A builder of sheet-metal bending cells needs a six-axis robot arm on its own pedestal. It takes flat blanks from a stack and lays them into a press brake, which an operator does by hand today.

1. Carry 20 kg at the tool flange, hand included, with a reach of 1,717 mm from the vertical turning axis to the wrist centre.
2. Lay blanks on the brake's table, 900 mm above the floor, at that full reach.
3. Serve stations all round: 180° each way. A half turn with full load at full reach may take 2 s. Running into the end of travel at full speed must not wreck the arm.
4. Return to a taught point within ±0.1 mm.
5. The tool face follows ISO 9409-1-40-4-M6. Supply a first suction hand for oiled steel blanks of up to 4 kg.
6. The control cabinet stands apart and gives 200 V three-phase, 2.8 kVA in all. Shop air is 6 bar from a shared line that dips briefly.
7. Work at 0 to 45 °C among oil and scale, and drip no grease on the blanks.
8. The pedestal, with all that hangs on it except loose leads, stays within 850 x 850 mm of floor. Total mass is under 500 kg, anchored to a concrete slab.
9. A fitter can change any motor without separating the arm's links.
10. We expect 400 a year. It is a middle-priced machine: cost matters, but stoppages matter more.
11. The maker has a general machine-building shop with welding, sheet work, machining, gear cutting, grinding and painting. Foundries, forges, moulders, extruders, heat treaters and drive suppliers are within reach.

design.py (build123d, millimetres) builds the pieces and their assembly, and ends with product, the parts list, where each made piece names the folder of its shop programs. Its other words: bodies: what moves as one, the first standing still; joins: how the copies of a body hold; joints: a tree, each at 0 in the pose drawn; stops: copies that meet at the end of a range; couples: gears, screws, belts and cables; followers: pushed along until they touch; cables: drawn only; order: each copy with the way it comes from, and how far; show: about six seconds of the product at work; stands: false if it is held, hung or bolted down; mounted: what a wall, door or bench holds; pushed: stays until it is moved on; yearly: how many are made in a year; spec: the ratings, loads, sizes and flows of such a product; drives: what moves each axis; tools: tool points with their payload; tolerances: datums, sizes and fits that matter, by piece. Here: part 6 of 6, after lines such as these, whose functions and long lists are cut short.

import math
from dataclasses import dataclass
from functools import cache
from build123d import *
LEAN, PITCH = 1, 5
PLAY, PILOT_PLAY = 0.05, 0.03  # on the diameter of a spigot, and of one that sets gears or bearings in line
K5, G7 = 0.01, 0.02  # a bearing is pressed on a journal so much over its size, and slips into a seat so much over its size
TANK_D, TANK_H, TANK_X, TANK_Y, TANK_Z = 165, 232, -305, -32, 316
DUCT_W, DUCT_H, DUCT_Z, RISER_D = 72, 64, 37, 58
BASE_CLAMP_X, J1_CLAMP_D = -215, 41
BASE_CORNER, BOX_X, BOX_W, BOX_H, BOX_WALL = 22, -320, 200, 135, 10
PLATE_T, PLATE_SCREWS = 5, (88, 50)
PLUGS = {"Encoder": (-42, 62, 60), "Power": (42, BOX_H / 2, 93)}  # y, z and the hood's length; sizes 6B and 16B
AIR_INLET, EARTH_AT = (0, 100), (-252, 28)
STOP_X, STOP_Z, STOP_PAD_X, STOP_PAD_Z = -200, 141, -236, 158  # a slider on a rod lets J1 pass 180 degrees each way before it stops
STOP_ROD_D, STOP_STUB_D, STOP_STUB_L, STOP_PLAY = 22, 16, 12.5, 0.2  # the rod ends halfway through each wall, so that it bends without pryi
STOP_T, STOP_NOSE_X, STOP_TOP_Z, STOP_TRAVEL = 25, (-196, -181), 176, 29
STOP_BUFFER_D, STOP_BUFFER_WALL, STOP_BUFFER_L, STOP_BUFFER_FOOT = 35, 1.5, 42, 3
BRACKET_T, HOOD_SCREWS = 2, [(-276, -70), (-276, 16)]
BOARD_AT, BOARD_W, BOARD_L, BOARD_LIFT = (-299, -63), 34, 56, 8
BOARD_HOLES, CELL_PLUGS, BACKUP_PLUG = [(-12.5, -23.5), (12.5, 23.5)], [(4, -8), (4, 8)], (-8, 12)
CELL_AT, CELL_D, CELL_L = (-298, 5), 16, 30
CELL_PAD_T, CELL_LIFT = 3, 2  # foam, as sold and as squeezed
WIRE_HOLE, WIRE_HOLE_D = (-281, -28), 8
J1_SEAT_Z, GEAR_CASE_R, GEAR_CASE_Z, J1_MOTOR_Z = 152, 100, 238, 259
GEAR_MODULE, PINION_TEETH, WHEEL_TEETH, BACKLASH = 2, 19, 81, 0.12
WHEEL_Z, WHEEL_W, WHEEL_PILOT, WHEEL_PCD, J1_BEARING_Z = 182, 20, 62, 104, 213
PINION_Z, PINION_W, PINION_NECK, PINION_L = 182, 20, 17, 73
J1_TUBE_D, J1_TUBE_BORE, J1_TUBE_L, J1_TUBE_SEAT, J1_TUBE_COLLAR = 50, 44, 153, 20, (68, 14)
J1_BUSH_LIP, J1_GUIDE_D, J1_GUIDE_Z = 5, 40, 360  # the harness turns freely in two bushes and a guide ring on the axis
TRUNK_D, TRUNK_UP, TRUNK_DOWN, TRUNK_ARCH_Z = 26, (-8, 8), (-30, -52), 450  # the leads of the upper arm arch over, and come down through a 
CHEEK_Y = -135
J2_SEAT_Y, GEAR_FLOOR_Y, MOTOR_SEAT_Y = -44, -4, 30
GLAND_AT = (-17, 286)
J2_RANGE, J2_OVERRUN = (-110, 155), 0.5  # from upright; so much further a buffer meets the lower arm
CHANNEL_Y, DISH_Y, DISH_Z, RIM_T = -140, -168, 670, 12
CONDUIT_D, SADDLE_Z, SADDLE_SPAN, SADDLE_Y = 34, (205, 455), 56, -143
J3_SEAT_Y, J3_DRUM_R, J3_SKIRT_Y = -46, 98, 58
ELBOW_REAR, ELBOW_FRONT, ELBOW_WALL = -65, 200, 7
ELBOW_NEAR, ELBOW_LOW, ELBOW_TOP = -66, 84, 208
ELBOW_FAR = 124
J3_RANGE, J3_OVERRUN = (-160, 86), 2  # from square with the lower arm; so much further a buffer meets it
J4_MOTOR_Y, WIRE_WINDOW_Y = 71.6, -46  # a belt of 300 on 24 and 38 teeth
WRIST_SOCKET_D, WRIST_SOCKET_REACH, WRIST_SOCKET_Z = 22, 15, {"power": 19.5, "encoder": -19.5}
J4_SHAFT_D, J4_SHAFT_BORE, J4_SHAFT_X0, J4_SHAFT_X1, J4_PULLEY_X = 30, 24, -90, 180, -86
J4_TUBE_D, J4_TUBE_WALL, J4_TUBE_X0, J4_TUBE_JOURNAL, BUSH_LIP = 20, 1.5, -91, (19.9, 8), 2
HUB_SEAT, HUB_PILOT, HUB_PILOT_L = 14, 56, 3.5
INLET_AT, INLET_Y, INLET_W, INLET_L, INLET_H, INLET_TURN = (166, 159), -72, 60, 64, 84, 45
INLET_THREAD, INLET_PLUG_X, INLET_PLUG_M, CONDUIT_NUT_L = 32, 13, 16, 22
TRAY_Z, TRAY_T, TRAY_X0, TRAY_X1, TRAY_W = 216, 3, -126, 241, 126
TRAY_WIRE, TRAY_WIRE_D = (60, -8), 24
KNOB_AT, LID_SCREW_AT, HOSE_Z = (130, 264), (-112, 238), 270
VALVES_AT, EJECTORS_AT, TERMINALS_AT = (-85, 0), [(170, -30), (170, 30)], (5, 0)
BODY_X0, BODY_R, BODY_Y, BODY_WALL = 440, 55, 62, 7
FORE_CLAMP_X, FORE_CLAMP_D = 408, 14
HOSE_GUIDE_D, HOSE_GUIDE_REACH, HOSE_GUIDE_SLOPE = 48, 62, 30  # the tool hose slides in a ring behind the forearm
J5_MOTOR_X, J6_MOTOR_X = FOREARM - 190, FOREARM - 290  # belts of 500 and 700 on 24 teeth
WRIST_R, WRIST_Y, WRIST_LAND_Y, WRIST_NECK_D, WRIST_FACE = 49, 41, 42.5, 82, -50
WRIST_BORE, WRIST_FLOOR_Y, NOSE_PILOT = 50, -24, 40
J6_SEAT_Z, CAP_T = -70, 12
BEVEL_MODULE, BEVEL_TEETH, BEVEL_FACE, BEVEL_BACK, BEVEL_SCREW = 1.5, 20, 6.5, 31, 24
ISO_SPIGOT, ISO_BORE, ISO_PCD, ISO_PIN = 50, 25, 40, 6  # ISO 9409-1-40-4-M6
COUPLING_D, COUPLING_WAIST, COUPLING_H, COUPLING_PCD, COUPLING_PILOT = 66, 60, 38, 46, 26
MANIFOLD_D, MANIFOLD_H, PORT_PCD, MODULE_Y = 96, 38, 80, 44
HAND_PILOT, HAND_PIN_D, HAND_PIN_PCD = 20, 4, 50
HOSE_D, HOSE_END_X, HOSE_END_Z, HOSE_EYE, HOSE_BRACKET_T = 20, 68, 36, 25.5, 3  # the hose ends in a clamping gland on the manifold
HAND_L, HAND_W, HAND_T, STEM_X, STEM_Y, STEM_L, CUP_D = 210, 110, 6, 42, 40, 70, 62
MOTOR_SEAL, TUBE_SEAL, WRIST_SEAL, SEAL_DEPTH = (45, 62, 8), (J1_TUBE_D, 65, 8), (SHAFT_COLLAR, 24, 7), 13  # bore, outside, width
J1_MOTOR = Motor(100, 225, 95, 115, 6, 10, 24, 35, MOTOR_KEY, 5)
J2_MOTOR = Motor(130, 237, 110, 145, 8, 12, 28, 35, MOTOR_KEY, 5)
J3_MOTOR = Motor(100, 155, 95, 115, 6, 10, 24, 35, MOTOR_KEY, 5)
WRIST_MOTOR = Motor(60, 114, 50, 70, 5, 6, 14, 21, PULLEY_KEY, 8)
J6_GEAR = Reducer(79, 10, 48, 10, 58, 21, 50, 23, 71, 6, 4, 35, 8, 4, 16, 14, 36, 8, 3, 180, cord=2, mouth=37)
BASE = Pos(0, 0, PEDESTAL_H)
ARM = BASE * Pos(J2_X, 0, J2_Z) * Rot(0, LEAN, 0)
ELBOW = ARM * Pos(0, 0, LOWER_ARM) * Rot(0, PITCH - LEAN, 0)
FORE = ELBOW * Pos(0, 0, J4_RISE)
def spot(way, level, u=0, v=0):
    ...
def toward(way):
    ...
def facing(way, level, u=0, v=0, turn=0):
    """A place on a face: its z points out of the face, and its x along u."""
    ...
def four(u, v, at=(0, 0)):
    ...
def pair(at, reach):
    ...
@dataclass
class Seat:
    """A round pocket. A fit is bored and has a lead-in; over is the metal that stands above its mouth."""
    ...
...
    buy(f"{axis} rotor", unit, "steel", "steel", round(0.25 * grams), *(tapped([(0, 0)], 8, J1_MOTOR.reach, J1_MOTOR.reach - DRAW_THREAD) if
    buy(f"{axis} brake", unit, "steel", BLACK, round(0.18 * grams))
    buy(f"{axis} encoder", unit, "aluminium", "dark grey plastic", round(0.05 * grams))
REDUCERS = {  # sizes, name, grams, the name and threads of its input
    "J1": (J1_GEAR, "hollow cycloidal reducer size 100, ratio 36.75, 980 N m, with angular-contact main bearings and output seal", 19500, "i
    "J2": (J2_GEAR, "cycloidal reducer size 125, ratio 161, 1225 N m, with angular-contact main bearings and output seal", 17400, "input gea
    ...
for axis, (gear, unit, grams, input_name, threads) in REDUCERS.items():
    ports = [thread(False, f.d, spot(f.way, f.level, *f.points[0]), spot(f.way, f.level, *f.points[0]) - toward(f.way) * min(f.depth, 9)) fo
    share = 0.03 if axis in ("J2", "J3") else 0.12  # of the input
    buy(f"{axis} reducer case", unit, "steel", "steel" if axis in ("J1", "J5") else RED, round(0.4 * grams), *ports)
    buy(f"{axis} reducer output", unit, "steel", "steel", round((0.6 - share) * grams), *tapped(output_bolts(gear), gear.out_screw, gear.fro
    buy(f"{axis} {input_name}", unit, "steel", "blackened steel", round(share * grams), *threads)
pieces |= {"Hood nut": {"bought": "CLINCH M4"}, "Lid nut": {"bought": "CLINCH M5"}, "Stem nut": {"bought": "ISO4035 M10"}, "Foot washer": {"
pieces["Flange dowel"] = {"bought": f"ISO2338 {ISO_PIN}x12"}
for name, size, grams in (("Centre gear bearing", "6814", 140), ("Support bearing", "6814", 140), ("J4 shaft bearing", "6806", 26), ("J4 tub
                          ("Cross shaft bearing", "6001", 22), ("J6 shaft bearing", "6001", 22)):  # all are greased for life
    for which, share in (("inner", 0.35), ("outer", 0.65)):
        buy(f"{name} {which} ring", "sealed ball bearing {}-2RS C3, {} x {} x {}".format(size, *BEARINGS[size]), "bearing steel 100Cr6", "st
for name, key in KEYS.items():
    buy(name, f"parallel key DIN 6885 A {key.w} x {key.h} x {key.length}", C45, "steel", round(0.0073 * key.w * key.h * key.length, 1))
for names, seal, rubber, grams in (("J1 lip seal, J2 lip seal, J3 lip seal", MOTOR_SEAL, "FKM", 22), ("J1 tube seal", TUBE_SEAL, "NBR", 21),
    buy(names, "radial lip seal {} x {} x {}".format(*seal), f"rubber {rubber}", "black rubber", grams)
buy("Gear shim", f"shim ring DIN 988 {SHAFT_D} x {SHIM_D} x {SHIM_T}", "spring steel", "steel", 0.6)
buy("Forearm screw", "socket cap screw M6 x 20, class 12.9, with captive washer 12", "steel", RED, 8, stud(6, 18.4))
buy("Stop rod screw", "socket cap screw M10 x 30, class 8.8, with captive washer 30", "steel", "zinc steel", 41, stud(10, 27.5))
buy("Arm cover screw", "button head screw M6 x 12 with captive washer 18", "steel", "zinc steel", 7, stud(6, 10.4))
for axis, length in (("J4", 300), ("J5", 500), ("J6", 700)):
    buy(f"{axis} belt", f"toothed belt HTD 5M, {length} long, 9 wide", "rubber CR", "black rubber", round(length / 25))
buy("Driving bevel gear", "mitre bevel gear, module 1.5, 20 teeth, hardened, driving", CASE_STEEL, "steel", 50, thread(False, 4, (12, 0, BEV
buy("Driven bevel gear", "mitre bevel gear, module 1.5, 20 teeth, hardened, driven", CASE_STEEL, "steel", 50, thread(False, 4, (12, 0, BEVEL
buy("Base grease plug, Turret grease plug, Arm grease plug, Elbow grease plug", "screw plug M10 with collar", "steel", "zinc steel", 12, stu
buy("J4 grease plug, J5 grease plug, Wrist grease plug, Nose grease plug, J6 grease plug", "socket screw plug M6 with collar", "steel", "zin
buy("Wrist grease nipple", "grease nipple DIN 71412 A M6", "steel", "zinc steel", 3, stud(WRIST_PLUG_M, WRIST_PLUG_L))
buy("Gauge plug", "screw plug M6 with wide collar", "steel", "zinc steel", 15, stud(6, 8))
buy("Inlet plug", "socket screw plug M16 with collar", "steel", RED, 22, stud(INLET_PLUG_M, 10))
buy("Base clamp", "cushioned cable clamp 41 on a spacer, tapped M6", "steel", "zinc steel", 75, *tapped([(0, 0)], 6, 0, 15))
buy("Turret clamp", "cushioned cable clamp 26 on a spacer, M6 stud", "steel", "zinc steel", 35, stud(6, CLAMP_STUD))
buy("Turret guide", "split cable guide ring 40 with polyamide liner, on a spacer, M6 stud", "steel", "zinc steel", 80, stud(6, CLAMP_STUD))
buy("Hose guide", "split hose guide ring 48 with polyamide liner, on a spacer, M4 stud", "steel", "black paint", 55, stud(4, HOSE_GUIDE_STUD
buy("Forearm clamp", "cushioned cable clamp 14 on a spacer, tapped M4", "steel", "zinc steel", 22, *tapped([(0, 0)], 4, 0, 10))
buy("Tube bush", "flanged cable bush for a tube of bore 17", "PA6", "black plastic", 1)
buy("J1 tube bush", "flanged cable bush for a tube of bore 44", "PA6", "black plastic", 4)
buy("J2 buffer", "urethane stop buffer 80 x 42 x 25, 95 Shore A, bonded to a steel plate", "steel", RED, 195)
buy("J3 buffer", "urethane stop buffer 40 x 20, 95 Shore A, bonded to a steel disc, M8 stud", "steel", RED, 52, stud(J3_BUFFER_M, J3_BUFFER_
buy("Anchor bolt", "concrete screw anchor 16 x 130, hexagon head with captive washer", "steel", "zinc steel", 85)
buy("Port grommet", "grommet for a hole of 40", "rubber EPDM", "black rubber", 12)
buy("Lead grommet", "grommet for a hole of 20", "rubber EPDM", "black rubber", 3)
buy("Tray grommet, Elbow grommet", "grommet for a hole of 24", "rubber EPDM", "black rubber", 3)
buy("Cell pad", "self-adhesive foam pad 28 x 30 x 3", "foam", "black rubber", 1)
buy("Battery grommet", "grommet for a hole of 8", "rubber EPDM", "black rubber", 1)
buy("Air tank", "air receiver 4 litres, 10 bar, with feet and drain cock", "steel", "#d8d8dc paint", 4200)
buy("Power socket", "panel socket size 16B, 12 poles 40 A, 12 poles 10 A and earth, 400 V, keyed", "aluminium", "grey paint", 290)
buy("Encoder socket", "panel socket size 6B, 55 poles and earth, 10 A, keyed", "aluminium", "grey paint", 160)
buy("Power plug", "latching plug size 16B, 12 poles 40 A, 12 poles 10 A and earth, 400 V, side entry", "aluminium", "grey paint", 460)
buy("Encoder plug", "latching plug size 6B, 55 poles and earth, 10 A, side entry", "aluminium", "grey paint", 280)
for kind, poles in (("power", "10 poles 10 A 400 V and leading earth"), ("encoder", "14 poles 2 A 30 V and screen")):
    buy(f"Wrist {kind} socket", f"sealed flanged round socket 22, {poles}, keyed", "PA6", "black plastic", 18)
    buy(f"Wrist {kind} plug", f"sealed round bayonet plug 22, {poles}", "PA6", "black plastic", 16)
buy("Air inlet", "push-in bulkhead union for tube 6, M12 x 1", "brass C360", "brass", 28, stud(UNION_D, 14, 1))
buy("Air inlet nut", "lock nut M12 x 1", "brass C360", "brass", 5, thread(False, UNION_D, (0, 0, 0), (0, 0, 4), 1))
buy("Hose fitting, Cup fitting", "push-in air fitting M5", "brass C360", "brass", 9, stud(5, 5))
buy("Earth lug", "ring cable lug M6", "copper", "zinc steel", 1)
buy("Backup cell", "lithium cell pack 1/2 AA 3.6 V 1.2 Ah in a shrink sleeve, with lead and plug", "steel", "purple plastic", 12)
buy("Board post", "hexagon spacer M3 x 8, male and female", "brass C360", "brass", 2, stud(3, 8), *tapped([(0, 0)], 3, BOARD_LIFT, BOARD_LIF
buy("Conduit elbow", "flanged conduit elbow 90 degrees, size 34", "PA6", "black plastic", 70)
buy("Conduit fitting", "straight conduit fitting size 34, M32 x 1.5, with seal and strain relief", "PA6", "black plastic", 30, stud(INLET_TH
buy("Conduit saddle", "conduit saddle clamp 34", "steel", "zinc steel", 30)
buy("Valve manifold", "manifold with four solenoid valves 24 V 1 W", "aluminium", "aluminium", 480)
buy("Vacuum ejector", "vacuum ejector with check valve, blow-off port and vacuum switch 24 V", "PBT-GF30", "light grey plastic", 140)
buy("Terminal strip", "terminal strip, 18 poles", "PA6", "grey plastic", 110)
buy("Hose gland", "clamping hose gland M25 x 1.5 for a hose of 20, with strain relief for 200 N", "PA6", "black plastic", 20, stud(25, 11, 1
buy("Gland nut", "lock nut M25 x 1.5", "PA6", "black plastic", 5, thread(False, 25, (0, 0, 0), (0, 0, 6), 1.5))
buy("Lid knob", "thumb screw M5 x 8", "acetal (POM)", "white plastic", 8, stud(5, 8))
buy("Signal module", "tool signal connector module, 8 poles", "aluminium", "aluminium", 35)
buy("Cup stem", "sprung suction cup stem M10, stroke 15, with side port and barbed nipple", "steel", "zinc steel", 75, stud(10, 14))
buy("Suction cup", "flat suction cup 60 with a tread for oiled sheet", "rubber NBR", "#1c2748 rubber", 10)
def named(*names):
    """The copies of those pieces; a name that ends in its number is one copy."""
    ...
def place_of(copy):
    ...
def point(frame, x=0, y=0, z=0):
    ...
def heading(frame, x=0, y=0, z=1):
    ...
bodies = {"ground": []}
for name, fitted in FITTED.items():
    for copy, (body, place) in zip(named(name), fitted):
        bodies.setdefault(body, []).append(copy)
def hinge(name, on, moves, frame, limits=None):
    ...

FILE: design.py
# Ranges count from the pose as drawn. J3 turns 86 down and 160 up from square with the lower arm; with J2 that covers -165 to +255 from level.
# They are the bare robot's: the hand and its hose, the pedestal and the floor leave less in some poses, and the controller keeps clear of them.
# This hand's hose lets J4 alone turn from -90 to +200, and J6 alone from -225 to +30: a blank is turned in the negative sense, which unwinds the hose.
joints = [
    hinge("J1", "ground", "turret", BASE * Pos(0, 0, J1_SEAT_Z - 30), [-180, 180]),
    hinge("J2", "turret", "lower arm", ARM * facing("+Y", J2_SEAT_Y - 30), [end - LEAN for end in J2_RANGE]),
    hinge("J3", "lower arm", "elbow", ELBOW * facing("+Y", J3_SEAT_Y - 15), [end - PITCH + LEAN for end in J3_RANGE]),
    hinge("J4", "elbow", "forearm", J4_FACE * Pos(0, 0, 20), [-200, 200]),
    hinge("J5", "forearm", "wrist", CROSS, [-230 + PITCH, 50 + PITCH]),
    hinge("J6", "wrist", "hand", J6_FACE * Pos(0, 0, 15), [-360, 360]),
    hinge("J1 input", "turret", "J1 input", BASE * Pos(0, 0, WHEEL_Z)),
    *(hinge(f"{axis} rotor", FITTED[f"{axis} motor"][0][0], f"{axis} rotor", place_of(f"{axis} motor-1")) for axis in MOTORS),
    hinge("J4 input", "elbow", "J4 input", J4_FACE),
    hinge("J5 input", "forearm", "J5 input", J5_FACE),
    hinge("J6 input", "wrist", "J6 input", DOWN * Pos(0, 0, 45)),
    hinge("J6 cross shaft", "wrist", "J6 cross shaft", CROSS * Pos(0, 0, 48)),
    {"name": "J1 stop", "type": "slide", "on": "ground", "moves": "J1 stop", "at": point(BASE, STOP_X, 0, STOP_Z), "axis": [0, 1, 0], "range": [-STOP_TRAVEL, STOP_TRAVEL]},
]


def reduces(axis, follows, ratio):
    return {"follows": follows, "drive": axis, "ratio": ratio, "between": named(f"{axis} {REDUCERS[axis][3]}", f"{axis} reducer output"), "unit": True}


couples = [
    reduces("J1", "J1 input", -36.75), reduces("J2", "J2 rotor", -161), reduces("J3", "J3 rotor", 153),
    reduces("J4", "J4 input", -50), reduces("J5", "J5 input", -80), reduces("J6", "J6 input", -50),
    {"follows": "J1 rotor", "drive": "J1 input", "ratio": WHEEL_TEETH / PINION_TEETH, "between": named("Pinion", "Centre gear")},
    {"follows": "J6 cross shaft", "drive": "J6 input", "ratio": -1, "between": named("Driving bevel gear", "Driven bevel gear")},
    {"follows": "J4 rotor", "drive": "J4 input", "between": ["Motor pulley-1", "J4 pulley-1"], "belt": "J4 belt-1"},
    {"follows": "J5 rotor", "drive": "J5 input", "between": ["Motor pulley-2", "Wrist pulley-1"], "belt": "J5 belt-1"},
    {"follows": "J6 rotor", "drive": "J6 cross shaft", "between": ["Motor pulley-3", "Wrist pulley-2"], "belt": "J6 belt-1"},  # it also turns one for one with J5
]
# A strain wave train gives 65 % of its motor's torque times its ratio: 65 N m on J4, 66 on J5 and 41 on J6, so there the reducers set the ratings.
RATINGS = {"J1": (780, 2200, 170), "J2": (1225, 3060, 170), "J3": (410, 1030, 175), "J4": (51, 127, 355), "J5": (41, 96, 345), "J6": (21, 44, 525)}  # N m rated and peak, within what motor and reducer give; degrees a second
drives = [{"joint": axis, "by": named(f"{axis} motor", f"{axis} rotor"), "rated": rated, "peak": peak, "speed": speed, "brake": True, **({"with": "J5"} if axis == "J6" else {})}
          for axis, (rated, peak, speed) in RATINGS.items()]

KEYED = {**{f"{axis} key": f"{axis} rotor" for axis in MOTORS}, "J4 shaft key": "J4 drive shaft", "J4 pulley key": "J4 drive shaft", "J5 pulley key": "J5 wave generator",
         "J6 pulley key": "Cross shaft", "Driving gear key": "Cross shaft", "Driven gear key": "J6 shaft"}
joins = [
    # MAG fillets, with a throat of 8 round the pads, which also have a plug weld each, of 6 round the column's foot, and of 3.5 round its cap
    *([pad, "Foot plate-1", "weld"] for pad in named("Floor pad")), ["Column-1", "Foot plate-1", "weld"], ["Column cap-1", "Column-1", "weld"],
    ["Port grommet-1", "Column-1", "snap"], ["Lead grommet-1", "Elbow housing-1", "snap"], ["Elbow grommet-1", "Elbow housing-1", "snap"], ["Tray grommet-1", "Valve tray-1", "snap"],
    ["Battery grommet-1", "Base-1", "snap"], ["Cell pad-1", "Battery bracket-1", "glue"],
    *([f"{name} plug-1", f"{name} socket-1", "press"] for name in ("Power", "Encoder", "Wrist power", "Wrist encoder")),  # the contacts grip, and levers or a bayonet lock them
    *([nut, "Battery bracket-1", "press"] for nut in named("Hood nut")), *([nut, "Valve tray-1", "press"] for nut in named("Lid nut")),  # clinched
    # Each axis's dowel is pressed into the bare link and slips into the reducer, whose bearings so take no blow. Dowels are m6 in H7, drawn size on size
    *([f"{axis} dowel-1", f"{link}-1", "press"] for axis, link in zip(REDUCERS, ("Base", "Lower arm", "Lower arm", "Forearm", "Wrist body", "Tool flange"))),
    *([pin, f"{seat}-1", "press"] for name, seat in (("Foot dowel", "Top plate"), ("Flange dowel", "Tool flange"), ("Hand dowel", "Hand manifold")) for pin in named(name)),
    *([f"{seal}-1", f"{seat}-1", "press"] for seal, seat in (("J1 lip seal", "Turret"), ("J1 tube seal", "Turret"), ("J2 lip seal", "Turret"), ("J3 lip seal", "Elbow housing"),
                                                             ("Cross shaft seal", "Bearing cartridge"))),
    *([f"{key}-1", f"{shaft}-1", "press"] for key, shaft in KEYED.items()),
    # Inner rings are pressed on, by a sleeve that bears on them alone. Outer rings slip in, find their place, and are bedded in retaining compound.
    *([ring_, f"{seat}-1", how] for name, shaft, bore in (
        ("Centre gear bearing", "Centre gear", "Turret"), ("J4 shaft bearing", "J4 drive shaft", "Elbow housing"), ("Support bearing", "Bearing cartridge", "Forearm"),
        ("Cross shaft bearing", "Cross shaft", "Bearing cartridge"), ("J6 shaft bearing", "J6 shaft", "Wrist nose"))
      for which, seat, how in (("inner", shaft, "press"), ("outer", bore, "glue")) for ring_ in named(f"{name} {which} ring")),
    ["J1 cable tube-1", "Base-1", "press"],
    ["J4 hub-1", "J4 reducer output-1", "glue"], ["J4 cable tube-1", "J4 hub-1", "glue"], ["J4 shaft guard-1", "J4 reducer case-1", "glue"],  # retaining compound
    ["J4 tube bearing inner ring-1", "J4 cable tube-1", "glue"], ["J4 tube bearing outer ring-1", "J4 drive shaft-1", "glue"], *([buffer, "Stop rod-1", "glue"] for buffer in named("Stop buffer")),
    *([bush, f"{tube_}-1", "press"] for name, tube_ in (("Tube bush", "J4 cable tube"), ("J1 tube bush", "J1 cable tube")) for bush in named(name)),
    *([cup, stem, "snap"] for cup, stem in zip(named("Suction cup"), named("Cup stem"))),
]


# ---------------------------------------------------------------- order of assembly
def put(*names, way=1, travel=60, frame=None):
    """Copies that come along the z of a frame, their own unless one is given; way -1 is from the other side."""
    first = names[0] if frame is None else None
    return {"put": [n for name in names for n in ([name] if name[0] == "@" else named(name))], "from": heading(frame or place_of(named(first)[0]), z=way), "travel": travel}


def each(*names, way=1, travel=60):
    """Screws, plugs and the like: one step for those of a name that point the same way."""
    steps = []
    for name in names:
        ways = {}
        for copy in named(name):
            ways.setdefault(tuple(v + 0 for v in heading(place_of(copy), z=way)), []).append(copy)
        steps += [{"put": group, "from": list(direction), "travel": SCREWS[name][2] + 2 if name in SCREWS else travel} for direction, group in ways.items()]
    return steps


def start(*names):
    return {"put": named(*names)}


def group(name, *steps):
    return {"group": name, "steps": list(steps)}


def rings(name, number=1):
    return f"{name} inner ring-{number}", f"{name} outer ring-{number}"


def reducer(axis):
    """The input gears of J2 and J3 come loose with their reducers, and go in on their motors."""
    return f"{axis} reducer case", f"{axis} reducer output", *[f"{axis} {REDUCERS[axis][3]}"] * (axis not in ("J2", "J3"))


def motor(axis):
    return f"{axis} motor", f"{axis} rotor", f"{axis} brake", f"{axis} encoder"


def opened(name):
    return {"put": named(name), "in_place": "opened"}


def key_in(name):
    return {"put": named(name), "from": heading(place_of(f"{name}-1"), 1, 0, 0), "travel": 6}


def led_in(name, frame, *moves):
    """A copy that comes round a corner; the moves lead from its place outward."""
    return {"put": named(name), "path": [[round(v, 3) for v in (frame * Pos(*move)).position - frame.position] for move in moves]}


def sealed_reducer(axis, *more):
    ring_ = [opened(f"{axis} O-ring")] if f"{axis} O-ring" in RINGS else []
    return group(f"{axis} reducer", start(*reducer(axis)), *ring_, *more)


def keyed_motor(axis, *more):
    return group(f"{axis} servo", start(*motor(axis)), key_in(f"{axis} key"), *more)


def geared_motor(axis):
    place = place_of(f"{axis} motor-1")
    return [keyed_motor(axis, put(f"{axis} input gear", frame=place, travel=35), *each(f"{axis} draw screw")), put(f"@{axis} servo", frame=place, way=-1, travel=100), *each(f"{axis} motor screw")]


def belt_motor(axis, slide, pulley):
    return [keyed_motor(axis, put(slide, travel=30), *each(f"{axis} motor screw"), put(pulley, travel=20), *each(f"{axis} motor set screw")),
            put(f"@{axis} servo", frame=place_of(f"{axis} motor-1"), travel=140), *each(f"{axis} slide screw")]


def wrist_shaft(shaft, gear, shim):
    """The shaft goes in with the bearing behind its gear; then the other bearing is pressed on, with the shaft's end backed up."""
    bearing = f"{shaft} bearing"
    return [group(shaft, start(shaft), put(*rings(bearing), way=-1, travel=35)), put(f"@{shaft}", frame=place_of(f"{shaft}-1"), way=-1, travel=60), put(*rings(bearing, 2), travel=30),
            put(shim, way=-1, travel=25), key_in(f"{gear} gear key"), put(f"{gear} bevel gear", way=-1, travel=30), *each(f"{gear} gear set screw")]


def belt(axis):
    return {"put": named(f"{axis} belt"), "in_place": "wound"}  # the endless belt is slipped on with the motor slid in, and then tensioned


order = [
    start("Foot plate"), put("Floor pad", way=-1, travel=20), put("Column"), put("Column cap"), put("Top plate"), *each("Top plate screw", "Foot dowel", "Anchor bolt", "Port grommet"),
    put("Air tank", frame=PANEL), *each("Tank bolt"),
    group("swivel",
          start("Turret"), put("J1 tube seal", way=-1, travel=100), *each("Turret clamp", "Turret guide", travel=20),
          group("centre gear", start("Centre gear"), put(*rings("Centre gear bearing"), travel=15)),
          sealed_reducer("J1", put("@centre gear", frame=BASE, travel=20), *each("Centre gear screw")),
          put("@J1 reducer", frame=BASE, way=-1, travel=130), *each("J1 case screw"),
          group("J1 tube", start("J1 cable tube"), opened("J1 tube O-ring"), *each("J1 tube bush", travel=12)),
          group("foot", start("Base"), put("J1 dowel", way=-1, travel=15), put("@J1 tube", frame=BASE, travel=30),  # the bare base stands on the press; a sleeve bears on the tube's collar
                put("Stop buffer", frame=BASE), put("Stop slider", frame=BASE), put("Stop rod", travel=220), *each("Stop rod screw"),
                put("J1 port ring", way=-1, travel=10), *each("Base grease plug", travel=15),
                led_in("Base clamp", BASE, (0, -14, 20), (-140, 0, 0)), *each("Base clamp screw")),
          put("@foot", frame=BASE, way=-1, travel=170), *each("J1 output screw")),
    put("@swivel", frame=BASE), *(led_in(washer, BASE, (0, 0, 10), (*corner, 0)) for washer, corner in zip(named("Foot washer"), four(40, 40))), *each("Foot bolt", "Column door", "Door screw", travel=10),
    put("J1 lip seal", travel=20),
    keyed_motor("J1", put("Pinion", way=-1, travel=40), *each("Pinion screw")), put("@J1 servo", frame=BASE, travel=90), *each("J1 motor screw"),  # with a key 300 long, down the motor's corners
    sealed_reducer("J2"), put("@J2 reducer", frame=J2_MOTOR_AT, travel=130), *each("J2 case screw"), put("J2 lip seal", travel=20),
    *geared_motor("J2"), *each("Turret grease plug", "J2 buffer", "J2 buffer screw", travel=20),
    group("arm", start("Lower arm"), *each("J2 dowel", "J3 dowel", "J2 port ring", "J3 port ring", way=-1, travel=15)), put("@arm", frame=J2_MOTOR_AT), *each("J2 output screw"),
    group("elbow",
          start("Elbow housing"), sealed_reducer("J3"), put("@J3 reducer", frame=J3_MOTOR_AT, travel=110), *each("J3 case screw"), put("J3 lip seal", travel=45),
          *each("Elbow grease plug", travel=45), *geared_motor("J3"), *each("J3 buffer", "Lead grommet", "Elbow grommet", travel=20),
          group("J4 shaft", start("J4 drive shaft"), key_in("J4 shaft key")),
          sealed_reducer("J4", *each("J4 grease plug", travel=10), put("@J4 shaft", frame=J4_FACE, way=-1, travel=25), *each("J4 shaft set screw"), put("J4 shaft guard", way=-1, travel=280)),
          put("@J4 reducer", frame=J4_FACE, travel=300), *each("J4 case screw"), put(*rings("J4 shaft bearing"), way=-1, travel=35),  # this bearing is warmed, and slips on
          group("J4 output", start("J4 hub"), put("J4 cable tube", way=-1, travel=35), *each("Tube bush", travel=12)), put("@J4 output", frame=J4_FACE, travel=360),
          put(*rings("J4 tube bearing"), way=-1, travel=12), key_in("J4 pulley key"), put("J4 pulley", way=-1, travel=30), *each("J4 pulley set screw"), *belt_motor("J4", "J4 motor slide", "Motor pulley-1"), belt("J4")),
    put("@elbow", frame=J3_MOTOR_AT, way=-1), *each("J3 output screw"),
    group("forearm",
          start("Forearm"), put("J4 dowel", way=-1, travel=15), led_in("Forearm clamp", FORE, (20, -3, 0), (0, -130, 0)), *each("Forearm clamp screw"),
          group("wrist", start("Wrist body"), put("J5 dowel", way=-1, travel=15)), put("@wrist", frame=J4_FACE, travel=120),
          sealed_reducer("J5", *each("J5 grease plug", travel=10), key_in("J5 pulley key")), put("@J5 reducer", frame=J5_FACE, way=-1), *each("J5 case screw", "J5 output screw"),
          group("cartridge", start("Bearing cartridge"), put(*rings("Support bearing"), way=-1, travel=25), opened("Cartridge O-ring"), put("Cross shaft seal", way=-1, travel=22),
                *wrist_shaft("Cross shaft", "Driving", "Gear shim-1"), key_in("J6 pulley key")),
          put("@cartridge", frame=CROSS, travel=70), *each("Cartridge screw", "Wrist grease plug", "Wrist grease nipple", travel=10),
          group("nose", start("Wrist nose"), *each("Nose grease plug", travel=10), opened("Nose O-ring"), *wrist_shaft("J6 shaft", "Driven", "Gear shim-2")),
          put("@nose", frame=DOWN), sealed_reducer("J6"), put("@J6 reducer", frame=DOWN, travel=25), *each("J6 end screw"), put("Nose cap", travel=20), *each("J6 case screw"),
          group("flange", start("Tool flange"), put("Flange dowel", travel=15), put("J6 dowel", way=-1, travel=15)), put("@flange", frame=FLANGE, travel=15), *each("Flange screw", "J6 grease plug", travel=12),
          *belt_motor("J5", "Motor slide-1", "Motor pulley-2"), *belt_motor("J6", "Motor slide-2", "Motor pulley-3"),
          *each("Belt tensioner", "J5 tensioner screw", "J6 tensioner screw", "J5 adjuster screw", "J6 adjuster screw", travel=15),
          *each("Wrist pulley", way=-1, travel=25), *each("J5 pulley set screw", "J6 pulley set screw"), belt("J5"), belt("J6")),
    put("@forearm", frame=J4_FACE, travel=20), *(led_in(bolt, FORE, (22, 0, 0), (0, 2 * y, 2 * z)) for bolt, (y, z) in zip(named("Forearm screw"), NECK_SCREWS)),  # each lies in a scallop of the neck, where a key turns it
    # harness and covers; the leads are threaded through J1, the conduit and J4 before their contacts go into the plugs, and the wrist motors are plugged in through hatch and windows
    group("panel", start("Connector plate"), *each("Air inlet", "Air inlet nut", travel=25)), put("@panel", frame=PANEL, travel=25),
    *each("Connector plate screw", "Power socket", "Encoder socket", "Socket screw", "Earth lug", "Earth screw", travel=25),
    group("bracket", start("Battery bracket"), *each("Hood nut", "Cell pad", travel=5)), put("Battery grommet", travel=15), put("@bracket", frame=BASE, travel=15),
    *each("Board post", "Battery board", "Board screw", travel=15), put("Backup cell-1", frame=BASE, travel=20), put("Backup cell-2", frame=BASE, travel=20),
    *each("Battery clip", "Clip screw", travel=20), put("Battery hood", travel=90), *each("Hood screw"),
    *each("Conduit elbow", "Conduit elbow screw", "Conduit saddle", "Saddle screw", "Conduit inlet", "Inlet screw", "Conduit fitting", "Inlet plug", travel=50),
    *each("Arm grease plug", "Gauge plug", "Arm cover", "Arm cover screw", "Elbow hatch", "Hatch screw", travel=50),
    *each("Wrist power socket", "Wrist encoder socket", "Wrist socket screw", "Wrist power plug", "Wrist encoder plug", "Rear cover", "Rear cover screw", "Side cover", "Side cover screw", "Hose guide", travel=40),
    # valve box and hand
    group("tray", start("Valve tray"), *each("Lid nut", travel=5)), put("@tray", frame=TRAY, travel=20),
    *each("Tray screw", "Tray grommet", "Hose gland-1", travel=20), put("Gland nut-1", travel=12), *each("Valve manifold", "Terminal strip", "Vacuum ejector", "Unit screw", travel=80),
    put("Valve lid", travel=120), *each("Lid screw", "Lid knob", "Tool coupling", "Coupling screw", travel=15),
    group("hand", start("Hand manifold"), *each("Hand dowel", "Hose fitting", "Cup fitting", "Signal module", "Module screw", "Hose bracket", "Hose bracket screw", "Hose gland-2", "Gland nut-2", travel=15)),
    put("@hand", frame=FLANGE, travel=30),
    group("cups", start("Hand plate"), *each("Cup stem", "Stem nut", "Suction cup", travel=20)), put("@cups", frame=FLANGE, travel=30),
    *each("Hand screw", "Power plug", "Encoder plug", travel=30),
]

# ---------------------------------------------------------------- harness
# The controller stands in its own cabinet, with the breaker and the fuses of all rails; its two-channel stop circuit gives the amplifiers half a second to slow the arm, then cuts them and drops all brakes. It supplies, through the plugs at the base:
#   motor rails, 200 V three-phase, one amplifier each: J1 12 A (36 A peak), J2 18 A (54), J3 6 A (17), J4, J5 and J6 2.8 A (8.5)
#     in the power plug J1 and J3 take one pole of 40 A a phase and J2 two, and each wrist motor one of 10 A; each power lead has an earth core, and the base its own earth lead
#     cores: 2.5 mm2 for J1, 4 for J2, 1 for J3, and 0.5 for the wrist motors
#   brake rail, 24 V 3 A, one output for each brake, through the encoder plug and on in the power lead of its motor
#   encoder rail, 5 V 1 A with a serial pair for each encoder, in its encoder lead; the battery board backs it with 3.6 V
#   user rail, 24 V 1 A, with four valve outputs and two vacuum switch inputs, to the terminal strip; air at 0.6 MPa from the shop's regulated line through the tank to the valves
# Each motor has a power lead and an encoder lead of its own from the sockets. Those of J3 to J6, the user cable and the air line ride up the lower arm in the conduit.
# The leads are greased torsion cable for 360 degrees a metre. At J1 they lie loose from the clamp in the base, up the axis and over a slack arch: 765 or more to the turret's clamp
# and to the plugs of J1 and J2, so they twist by 235 degrees a metre at most. At J4 they twist over the 570 between the wrist plugs and the clamp in the forearm.
cables = []
UP, DOWNWARD, AHEAD, BACK, LEFT, RIGHT = (0, 0, 1), (0, 0, -1), (1, 0, 0), (-1, 0, 0), (0, 1, 0), (0, -1, 0)
POWER, SIGNAL, AIR, RUBBER = "black plastic", "dark grey plastic", "blue plastic", "black rubber"


def via(body, frame, *stations):
    return [[body, point(frame, *at), heading(frame, *way)] for at, way in stations]


def cable(d, finish, *stretches):
    cables.append({"d": d, "finish": finish, "through": [station for stretch in stretches for station in stretch]})


def from_base(kind, x, y):
    """From a socket through the base's clamp, along the duct, and up through the J1 reducer and the turret's guide, at x, y in the bundle."""
    plug_y, plug_z, _ = PLUGS["Power" if kind == "power" else "Encoder"]
    first = (BOX_X - PLATE_T + UNION_BACK, *AIR_INLET) if kind == "air" else (BOX_X + SOCKET_BACK - PLATE_T, plug_y + 0.7 * y, plug_z - 1.2 * x)
    low, bend = DUCT_Z - x, 47
    half = (bend + x) * math.sqrt(0.5)
    return (via("ground", BASE, (first, AHEAD), ((BASE_CLAMP_X - 8, y, low), AHEAD), ((-bend, y, low), AHEAD), ((half - bend, y, DUCT_Z + bend - half), (1, 0, 1)), ((x, y, DUCT_Z + bend), UP))
            + via("turret", BASE, ((x, y, J1_OUTPUT_Z + J1_TUBE_L), UP), ((x, y, J1_GUIDE_Z + 8), UP)))


def to_motor(axis, body, size, kind, way=BACK):
    return via(body, place_of(f"{axis} motor-1"), (plug_tip(size, kind), way))


cable(11, POWER, from_base("power", -7, 11), via("turret", BASE, ((-14, 58, 444), (-0.1, 0.9, 0.4)), ((-18, 134, 450), (0, 1, -0.2)), ((-30, 163, 441), (-0.7, 0.7, -0.3)),
                                                ((-59, 175, 431), (-1, 0, -0.3)), ((-88, 163, 422), (-0.7, -0.7, -0.25)), ((-100, 134, 417), RIGHT)),
      to_motor("J1", "turret", J1_MOTOR, "power"))
cable(5, SIGNAL, from_base("encoder", -15, 5), via("turret", BASE, ((-26, 40, 466), (-0.1, 0.7, 0.7)), ((-34, 108, 490), (-0.3, 0.95, -0.1)), ((-68, 136, 476), (-1, 0, -0.35)), ((-100, 98, 462), RIGHT)),
      to_motor("J1", "turret", J1_MOTOR, "encoder"))
cable(13, POWER, from_base("power", 5, 11), via("turret", BASE, ((4, 76, 446), (-0.1, 0.85, 0.5)), ((2, 158, 490), (0.2, 0.9, 0.4))), to_motor("J2", "turret", J2_MOTOR, "power"))
cable(5, SIGNAL, from_base("encoder", 15, 5), via("turret", BASE, ((26, 100, 432), (0, 0.9, 0.4)), ((24, 222, 484), (0.5, 0.65, 0.55))), to_motor("J2", "turret", J2_MOTOR, "encoder"))

# The conduit runs up the lower arm, and bows out over its head so that it stays slack: it is 530 long from the saddle, where J3 at -50 asks for 500
CONDUIT_Y, TRUNK_Y = CHANNEL_Y - CONDUIT_D / 2 - 0.2, -7
CONDUIT = (via("turret", GLAND, ((GLAND_REACH - 8, 0, GLAND_H), AHEAD))
           + via("lower arm", ARM, ((-18, -200, -92), (0.45, -0.15, 0.9)), ((8, -192, 40), (-0.03, 0.25, 1)), ((0, CONDUIT_Y, SADDLE_Z[0] - 12), UP), ((0, CONDUIT_Y, SADDLE_Z[1] + 12), UP),
                 ((-15, -195, 585), (0.03, -0.55, 1)), ((22, -258, 686), (0.42, -0.38, 1)), ((86, -255, 792), (0.62, 0.44, 0.67)))
           + via("elbow", CONDUIT_FITTING, ((0, 0, CONDUIT_NUT_L), DOWNWARD)))
cable(CONDUIT_D, RUBBER, CONDUIT, via("elbow", CONDUIT_FITTING, ((0, 0, CONDUIT_STOP), DOWNWARD)))
ARCH_MIDDLE, ARCH_HALF = (Vector(*TRUNK_DOWN, TRUNK_ARCH_Z) + Vector(*TRUNK_UP, TRUNK_ARCH_Z)) / 2, (Vector(TRUNK_DOWN) - Vector(TRUNK_UP)) / 2
ARCH = [(tuple(ARCH_MIDDLE - ARCH_HALF * math.cos(a) + Vector(0, 0, ARCH_HALF.length * math.sin(a))), tuple(ARCH_HALF.normalized() * math.sin(a) + Vector(0, 0, math.cos(a))))
        for a in (math.pi * k / 4 for k in range(5))]

TRUNK = (via("turret", BASE, ((0, TRUNK_Y, J1_GUIDE_Z + 8), UP), *ARCH, ((*TRUNK_DOWN, J1_GUIDE_Z), DOWNWARD), ((*TRUNK_DOWN, 326), DOWNWARD),
             ((GLAND_AT[0] - 2, -92, GLAND_AT[1]), RIGHT), ((GLAND_AT[0] - 2, CHEEK_Y + 5, GLAND_AT[1] - 1), RIGHT))
         + via("turret", GLAND, ((GLAND_REACH + 5, 0, GLAND_H + 1), AHEAD)) + CONDUIT[1:] + via("elbow", CONDUIT_FITTING, ((0, 0, -CONDUIT_STUD), DOWNWARD))
         + via("elbow", ELBOW, ((INLET_AT[0], INLET_Y - 12, INLET_AT[1]), LEFT), ((INLET_AT[0], INLET_Y + 8, INLET_AT[1]), LEFT)))


def to_elbow(kind, x, z):
    """From the base through J1, and up the conduit into the elbow housing, where the lead lies at x, z of its bundle."""
    aside, stations = Vector(heading(ELBOW, x, 0, z)) * math.hypot(x, z), []
    for (body, at, way), (_, _, before) in zip(TRUNK[::-1], (TRUNK[:1] + TRUNK[:-1])[::-1]):
        stations.insert(0, [body, point(Pos(Vector(at) + aside)), way])
        pivot = Vector(way).cross(Vector(before))
        aside = aside.rotate(Axis((0, 0, 0), pivot), Vector(way).get_angle(Vector(before))) if pivot.length > 1e-6 else aside
    return from_base(kind, aside.X, aside.Y + TRUNK_Y) + stations[1:]


def to_forearm(kind, x, z, side):
    """Back to its wrist socket, round into the cable tube, and through J4 to the forearm's clamp."""
    across, high = 2.9 * side, math.copysign(2.9, WRIST_SOCKET_Z[kind])
    plug, tube_, mouth = Vector(0, WIRE_WINDOW_Y - across, WRIST_SOCKET_Z[kind]), Vector(0, across, high), J4_TUBE_X0 - BUSH_LIP
    bow = (plug + tube_) / 2 + Vector(mouth - (tube_ - plug).length / 2, 0, 0)
    return (to_elbow(kind, x, z) + via("elbow", ELBOW, ((INLET_AT[0] + x - 26, -40 - across, INLET_AT[1] + z - 2), BACK))
            + via("elbow", FORE, ((ELBOW_REAR + 30, plug.Y, plug.Z), BACK), ((mouth, plug.Y, plug.Z), BACK), (tuple(bow), tuple(tube_ - plug)), ((mouth, across, high), AHEAD))
            + via("forearm", FORE, ((FORE_CLAMP_X + 5, across, high), AHEAD)))


def past_motors(kind):
    """Over or under both motors, and round to the plug of J5."""
    y, z, turn = -BODY_Y - plug_tip(WRIST_MOTOR, kind)[2], math.copysign(41, WRIST_SOCKET_Z[kind]), J5_MOTOR_X + 36
    return via("forearm", FORE, ((J6_MOTOR_X - 35, y / 2, z), AHEAD), ((turn, y, z), AHEAD), ((turn + 20, y, z / 2), (0, 0, -z)))


for d, finish, kind, j6, j5, j4 in ((5, POWER, "power", (-9, -2), (-7, 3), (8, -4)), (4, SIGNAL, "encoder", (-4, -2), (-2, 2), (3, -1))):
    cable(d, finish, to_forearm(kind, *j6, -1), to_motor("J6", "forearm", WRIST_MOTOR, kind))
    cable(d, finish, to_forearm(kind, *j5, 1), past_motors(kind), to_motor("J5", "forearm", WRIST_MOTOR, kind))
    x = ELBOW_REAR - plug_tip(WRIST_MOTOR, kind)[2]
    cable(d, finish, to_elbow(kind, *j4), via("elbow", ELBOW, ((150 + j4[0], -10, 172), (-0.6, 0.8, 0.1)), ((x + 50, 56, 178), (-0.8, 0.6, 0)), ((x + 8, 99, 177), (-0.4, 0.9, -0.1)), ((x, 115, 158), DOWNWARD)),
          to_motor("J4", "elbow", WRIST_MOTOR, kind, (-0.7, 0.7, 0)))
for d, finish, kind, x, z, out in ((8, POWER, "power", 1, -8, 2.6), (5, SIGNAL, "encoder", -6, -7, -4.2)):
    hole = J3_LEAD_HOLE[0] + out
    cable(d, finish, to_elbow(kind, x, z), via("elbow", ELBOW, ((INLET_AT[0] + x - 11, -38, 137), (-0.55, 0.45, -0.7)), ((122 + x, -16, 109), (-0.7, 0.55, -0.3)), ((70 + x, 24, 102), (-0.8, 0.6, 0)), ((hole + 24, 76, 102), (-0.7, 0.7, 0.1)),
                                           ((hole, ELBOW_FAR - 9, J3_LEAD_HOLE[1]), LEFT), ((hole, ELBOW_FAR + 8, J3_LEAD_HOLE[1]), LEFT), ((-72, 178 - 2 * out, 82), (-0.7, 0, -0.7)), ((-110, 158 - 2 * out, 34), (0, -0.35, -1))),
          to_motor("J3", "elbow", J3_MOTOR, kind))

# valve box: each of the two ejectors has a valve for suction and one for blow-off, and exhausts under the lid's edge
for finish, x, z, y, end in ((SIGNAL, -2, 8, -4, (((TERMINALS_AT[0] + 15, -12, TRAY_Z + 35), BACK),)), (AIR, 5, 5, 4, (((TERMINALS_AT[0], -4, TRAY_Z + 56), BACK), ((VALVES_AT[0] + 30, 0, TRAY_Z + 18), BACK)))):
    cable(6, finish, to_elbow("air" if finish == AIR else "user", x, z), via("elbow", ELBOW, ((INLET_AT[0] + x - 34, -29 + y, 171), (-1, 0.25, 0)), ((TRAY_WIRE[0] + 30, TRAY_WIRE[1] + y, 173), (-1, 0.1, 0)),
                                           ((TRAY_WIRE[0], TRAY_WIRE[1] + y, ELBOW_TOP - 4), UP), ((TRAY_WIRE[0], TRAY_WIRE[1] + y, TRAY_Z + 4), UP), *end))
for x, y in EJECTORS_AT:
    cable(4, AIR, via("elbow", TRAY, ((VALVES_AT[0] + 26, 0.85 * y, 52), AHEAD), ((60, y, 52), AHEAD), ((x - 31, y, 28), AHEAD)))
    cable(4, AIR, via("elbow", TRAY, ((VALVES_AT[0] + 26, 0.3 * y, 52), AHEAD), ((60, 0.75 * y, 44), (1, 0.1 * math.copysign(1, y), -0.3)), ((x - 31, y, 17), AHEAD)))
    cable(4, AIR, via("elbow", TRAY, ((x + 31, 0.8 * y, 38), (1, -0.8 * math.copysign(1, y), 0.6)), ((TRAY_X1 - 11, y / 10, HOSE_Z - TRAY_Z), AHEAD)))
    cable(3, SIGNAL, via("elbow", TRAY, ((TERMINALS_AT[0], 0.7 * y, TRAY_T + 38), UP), ((50, 0.7 * y, 70), AHEAD), ((x - 26, y, 60), AHEAD)))
    for terminal, valve in ((0.7, 0.85), (0.25, 0.3)):
        cable(3, SIGNAL, via("elbow", TRAY, ((TERMINALS_AT[0] - 15, terminal * y, 30), BACK), ((VALVES_AT[0] + 26, valve * y, 38), BACK)))
cable(4, SIGNAL, via("elbow", TRAY, ((TERMINALS_AT[0] + 15, 14, 30), AHEAD), ((120, 0, 42), AHEAD), ((TRAY_X1 - 11, 0, HOSE_Z - TRAY_Z - 5), AHEAD)))

# The tool hose is clamped in a gland at each end; it arches over the forearm, slides in its guide, and hangs in a loop ahead of the wrist.
# It holds the signal lead and two vacuum tubes, each forked for two cups.
COIL_D, COIL_R, COIL_PITCH = 6, 16.5, 44
HOSE = (via("elbow", ELBOW, ((TRAY_X1 + HOSE_GLAND_L - 6, 0, HOSE_Z), AHEAD), ((385, 4, 281), (1, 0.1, 0)))
        + via("forearm", ELBOW, ((520, 40, 284), (1, 0.35, -0.1)), ((668, 110, 220), (1, 0.42, -0.56))) + via("forearm", HOSE_GUIDE, ((0, 0, HOSE_GUIDE_REACH), (1, 0, 0.33)))
        + via("forearm", ELBOW, ((870, 178, 102), (1, -0.1, -0.6)), ((962, 62, 46), (0, -1, -0.15)))
        + via("hand", HAND_GLAND, ((0, 0, HOSE_GLAND_L), DOWNWARD), ((0, 0, -2 * HOSE_BRACKET_T), DOWNWARD)))
cable(HOSE_D, RUBBER, HOSE)
hose = Edge.make_spline([Vector(at) for _, at, _ in HOSE], [Vector(way) for _, _, way in HOSE])
COIL_START, COIL_END = 115, hose.length - 55
for strand in (0, 0.33):
    stations, across, count = [], Vector(0, 1, 0), round((COIL_END - COIL_START) / COIL_PITCH * 6)
    for k in range(count + 1):
        along = (COIL_START + k * COIL_PITCH / 6) / hose.length
        centre, forward, angle = hose.position_at(along), hose.tangent_at(along), math.tau * (k / 6 + strand)
        across = (across - forward * across.dot(forward)).normalized()
        out = across * math.cos(angle) + forward.cross(across) * math.sin(angle)
        body = min(HOSE, key=lambda station: (Vector(station[1]) - centre).length)[0]
        stations += via(body, Pos(), (tuple(centre + out * COIL_R), tuple(forward * COIL_PITCH + forward.cross(out) * (math.tau * COIL_R))))
    cable(COIL_D, RUBBER, stations)

# tubes of the hand: from the hose's end to the manifold, and from there to the cups
HOSE_END = [["hand", HOSE[-1][1], HOSE[-1][2]]]
for u, v in CUP_PORTS:
    side, ahead = math.copysign(1, v), math.copysign(1, u)
    arc = [((43, 16 * side, -46), (-0.9, side, -0.1))] if u > 0 else [((45, 27 * side, -38), (-0.4, side, 0)), ((9, 52 * side, -46), (-1, -0.3 * side, 0))]
    cable(4, RUBBER, HOSE_END, via("hand", MANIFOLD_AT, *arc, ((u, 1.02 * v, -FITTING_H), UP)))
    cable(4, RUBBER, via("hand", HAND_PLATE, ((u, v, FITTING_H), UP), ((ahead * (STEM_X - 7), side * STEM_Y, HAND_T + STEM_PORT_Z), (ahead, 0.2 * side, 0.4))))
cable(4, SIGNAL, HOSE_END, via("hand", MANIFOLD_AT, ((48, 16, -37), (-0.3, 1, 0.3)), ((48, 50, -5), (-0.3, 0.3, 1)), ((20, MODULE_Y + 7, MANIFOLD_H / 2), BACK)))

# at the foot: battery leads, the leads to the cabinet, earth, and air to and from the tank; those that leave the robot end short of their source
for (x, y), (u, v) in zip(pair(CELL_AT, CELL_D / 2), CELL_PLUGS):
    cable(1.5, "red plastic", via("ground", SHELF, ((x + CELL_L / 2, y, BRACKET_T + CELL_LIFT + CELL_D / 2), AHEAD), ((-274, y - 9, 23 + y / 3), RIGHT), ((BOARD_AT[0] + 8, BOARD_AT[1] + 6 + y / 2, 32 + y / 3), (-0.4, -1, 0)), ((BOARD_AT[0] + u, BOARD_AT[1] + v, BRACKET_T + BOARD_LIFT + 1.6), DOWNWARD)))
cable(3, SIGNAL, via("ground", SHELF, ((BOARD_AT[0] + BACKUP_PLUG[0], BOARD_AT[1] + BACKUP_PLUG[1], BRACKET_T + BOARD_LIFT + 1.6), UP), ((-294, -39, 30), (0.7, 0.7, 0)), ((*WIRE_HOLE, 10), DOWNWARD), ((*WIRE_HOLE, -16), DOWNWARD),
                     ((BOX_X + SOCKET_BACK - PLATE_T, PLUGS["Encoder"][0] + 10, PLUGS["Encoder"][1] + 20 - BOX_H), BACK)))
for d, name, shift in ((18, "Encoder", 0), (25, "Power", 50)):
    cable(d, RUBBER, via("ground", SOCKETS[name], ((0, PLUGS[name][2] / 2 + PLUG_GLAND, SOCKET_H + PLUG_OUTLET_Z), LEFT)),
          via("ground", Pos(), ((-440, shift - 50, 480), DOWNWARD), ((-425, shift - 70, 200), (0.1, -0.15, -1)), ((-470 - shift, -220, d / 2 + 1), (-0.5, -1, 0)), ((-560 - shift, -380, d / 2 + 1), (-0.6, -1, 0))))
cable(5, "yellow green plastic", via("ground", BASE, ((EARTH_AT[0] - 5, -BOX_W / 2, EARTH_AT[1] - 5), (-0.5, -0.75, -0.5)), ((-275, -150, -110), (-0.1, 0, -1)), ((-325, -150, -300), BACK), ((-385, -130, -255), (-0.6, 0.3, 0.5)), ((-422, -70, -300), (0, 0.3, -1))))
cable(8, RUBBER, via("ground", TANK, ((-TANK_D / 2 - 16, 0, TANK_H / 2), BACK)), via("ground", Pos(), ((-443, -22, 388), (0, 0.25, -1)), ((-404, -14, 200), DOWNWARD), ((-425, -200, 5), (-0.3, -1, 0)), ((-500, -380, 5), (-0.5, -1, 0))))
cable(6, AIR, via("ground", TANK, ((0, 0, TANK_H + 14), UP)), via("ground", BASE, ((-400, 0, -25), (-0.5, 0.1, 1)), ((-395, 0, 75), (0.3, 0, 1)), ((BOX_X - PLATE_T - FITTING_H, *AIR_INLET), AHEAD)))


def held(*features):
    return {"general": "ISO 2768-mK", "features": [feature for part in features for feature in part]}


def seats(cuts, position=0.05):
    """Spigots and seals sit in H7. A bearing's seat is drawn at the middle of its band, which is G7."""
    return [{"at": list(spot(f.way, f.level - sum(toward(f.way)) * f.depth / 2, *f.at)), "d": f.d, "size": "JS7" if "bearing" in name else "H7", "position": position}
            for name, f in cuts.items() if isinstance(f, Seat) and f.fit]


def rounds(size, *places, position=0.025):
    """Turned or ground faces at (r, z); js and JS are drawn at the middle of their bands."""
    return [{"at": [-r, 0, z], "size": size, "position": position} for r, z in places]


def ring_root(groove):
    return [{"at": [-groove.root / 2, 0, groove.z], "size": "h9"}]


def faces(*points):
    """The faces that place the mitre gears; the shims take up the rest."""
    return [{"at": list(at), "place": 0.03} for at in points]


SHAFT_JOURNAL = JOURNAL, GEAR_BEARING_Z + 4
tolerances = {
    "Base": held(seats(BASE_CUTS)), "Turret": held(seats(TURRET_CUTS, 0.06)), "Lower arm": held(seats(ARM_CUTS, 0.11)), "Elbow housing": held(seats(ELBOW_CUTS)), "Forearm": held(seats(FOREARM_CUTS, 0.06)),
    "Wrist body": held(seats(WRIST_CUTS, 0.03), faces((0, WRIST_LAND_Y, 33), (0, 30, WRIST_FACE))),
    "Bearing cartridge": held(rounds("js6", (SUPPORT_JOURNAL, WRIST_LAND_Y + 5)), rounds("js7", ((WRIST_BORE - PILOT_PLAY) / 2, WRIST_LAND_Y - 2)),
                              rounds("JS7", (SEAT_R, GEAR_BEARING_Z + 4), (SEAT_R, PULLEY_BEARING_Z + 4)), rounds("H8", (WRIST_SEAL[1] / 2, WRIST_SEAL_Z - 3)),
                              ring_root(CARTRIDGE_CUTS["O-ring groove"]), faces((13.2, 0, THRUST_Z))),
    "Wrist nose": held(rounds("js7", ((NOSE_PILOT - PILOT_PLAY) / 2, BEVEL_BACK + 5)), rounds("H7", (J6_GEAR.spigot / 2, NOSE_FLOOR + 4)),
                       rounds("JS7", (SEAT_R, GEAR_BEARING_Z + 4), (SEAT_R, J6_BEARING_Z + 4)), ring_root(WRIST_NOSE_CUTS["O-ring groove"]), faces((13, 0, THRUST_Z))),
    "Nose cap": held(rounds("H9", (NOSE_CAP[0][0], CAP_T / 2))),
    "Cross shaft": held(rounds("js6", SHAFT_JOURNAL, (JOURNAL, PULLEY_BEARING_Z + 4)), rounds("h8", (COLLAR_R, WRIST_SEAL_Z))),
    "J6 shaft": held(rounds("js6", SHAFT_JOURNAL, (JOURNAL, J6_BEARING_Z + 4), ((J6_STUB_D - K5) / 2, J6_SHAFT_END - 5))),
    "J4 drive shaft": held(rounds("js6", ((J4_SHAFT_D + K5) / 2, J4_SHOULDER - 3), position=0.05), rounds("h7", (J4_SHAFT_D / 2, J4_SHAFT_L - 10), position=0.05),
                           rounds("JS7", (TUBE_SEAT_R, TUBE_SEAT_L / 2), position=0.05)),
    "J4 hub": held(rounds("js6", (HUB_R, -HUB_SEAT / 2)), rounds("js7", ((HUB_PILOT - PILOT_PLAY) / 2, HUB_PILOT_L / 2)), rounds("H8", (HUB_BORE / 2, -HUB_SEAT / 2))),
    "J4 cable tube": held(rounds("js7", (J4_TUBE_JOURNAL[0] / 2, J4_TUBE_JOURNAL[1] / 2), position=0.1)),
    "Centre gear": held(rounds("js5", (WHEEL_JOURNAL, WHEEL_SHOULDER + 5)), rounds("H6", (WHEEL_PILOT / 2, 3))),
    "Pinion": held(rounds("H6", (J1_MOTOR.shaft / 2, PINION_L - 10)), rounds("h8", (MOTOR_SEAL[0] / 2, PINION_L - 5))),
    "J1 cable tube": held(rounds("js6", (J1_COLLAR_R, -J1_TUBE_COLLAR[1] / 2), position=0.05), rounds("h8", (J1_TUBE_R, 5), position=0.05), rounds("h9", (J1_TUBE_D / 2, J1_TUBE_L - 15), position=0.05), ring_root(J1_TUBE_RING)),
    **{name: held(rounds("H7", (pulley.profile[0][0], pulley.length / 2))) for name, pulley in (("Motor pulley", MOTOR_PULLEY), ("Wrist pulley", WRIST_PULLEY), ("J4 pulley", J4_PULLEY))},
    "Tool flange": held(rounds("h8", (ISO_SPIGOT / 2, -3)), rounds("H7", (ISO_BORE / 2, -3)), rounds("js7", ((J6_GEAR.bore - PLAY) / 2, -FLANGE_T - 0.7)),  # ISO 9409-1
                        [{"at": [ISO_PCD / 2, 0, -3], "d": ISO_PIN, "size": "H7", "position": 0.03}]),
    "Tool coupling": held(rounds("JS7", ((ISO_SPIGOT + PLAY) / 2, -2)), rounds("js7", ((COUPLING_PILOT - PLAY) / 2, COUPLING_H + 1))),
    "Hand manifold": held(rounds("H7", (COUPLING_PILOT / 2, 2)), [{"at": [-HAND_PILOT / 2, 0, MANIFOLD_H + 1], "size": "h9"}]),
    "Stop rod": held(rounds("h9", (STOP_ROD_D / 2, STOP_END_Y), (STOP_STUB_D / 2, -STOP_STUB_L / 2), position=0.1)),
    "Stop buffer": held(rounds("H9", (STOP_BUFFER_HOLE / 2, STOP_BUFFER_FOOT / 2), (STOP_BUFFER_BORE / 2, STOP_BUFFER_L / 2)), rounds("h9", (STOP_BUFFER_D / 2, STOP_BUFFER_L / 2))),
}

product = {
    "name": "Six-axis industrial robot arm that loads a press brake, on its pedestal",
    "yearly": 400,
    "pieces": pieces,
    "bodies": bodies,
    "joins": joins,
    "joints": joints,
    "stops": [{"joint": "J1 stop", "at": side * STOP_TRAVEL, "between": ["Stop slider-1", buffer]} for side, buffer in zip((-1, 1), named("Stop buffer"))],
    "followers": [{"joint": "J1 stop", "between": named("Stop slider", "Turret"), "pushed": True}],
    "couples": couples,
    "drives": drives,
    # The payload is the robot's. The four flat cups of this hand, 10,560 mm2 at -80 kPa, pull 845 N. A level blank asks for 2 m (g + a / mu), so on oiled sheet, with mu 0.2,
    # they hold 4 kg up to 19 m/s2. The program keeps a loaded hand within that, in a stop too, unless the power fails: then the brakes alone can bring 24 m/s2 with the arm drawn in, at a factor of 1.6.
    "tools": [{"on": "Tool flange-1", "at": point(FLANGE), "payload_kg": 20}],
    "cables": cables,
    "order": order,
    "show": [
        {"move": {"J1": -50, "J2": 35, "J3": 5, "J5": -40}, "seconds": 1.2},
        {"move": {"J1": -30, "J2": 0, "J3": -10, "J5": 10}, "seconds": 0.9},
        {"move": {"J1": 130, "J2": 20, "J3": -15, "J5": -5, "J6": -180}, "seconds": 2},
        {"move": {"J2": 45, "J3": -25, "J5": -20, "J6": -90}, "seconds": 0.8},
        {"move": {"J1": 70, "J2": 5, "J3": -10, "J4": 90, "J5": -45}, "seconds": 0.9},
        {"move": {"J1": 0, "J2": 0, "J3": 0, "J4": 0, "J5": 0, "J6": 0}, "seconds": 0.9},
    ],
    "tolerances": tolerances,
    "stands": False,
    "mounted": named("Floor pad", "Anchor bolt"),
    "spec": {
        "grams": 430000,
        "volts": 200, "watts": 2800, "celsius": [0, 45],
        # One of the hand's four passages; it sees the line's pressure at blow-off, and else vacuum
        "flows": [{"of": "air", "bar": 6, "in": point(MANIFOLD_AT, *CUP_PORTS[0], 1 - FITTING_H), "out": point(HAND_PLATE, *CUP_PORTS[0], FITTING_H - 1), "bore": 2}],
    },
}
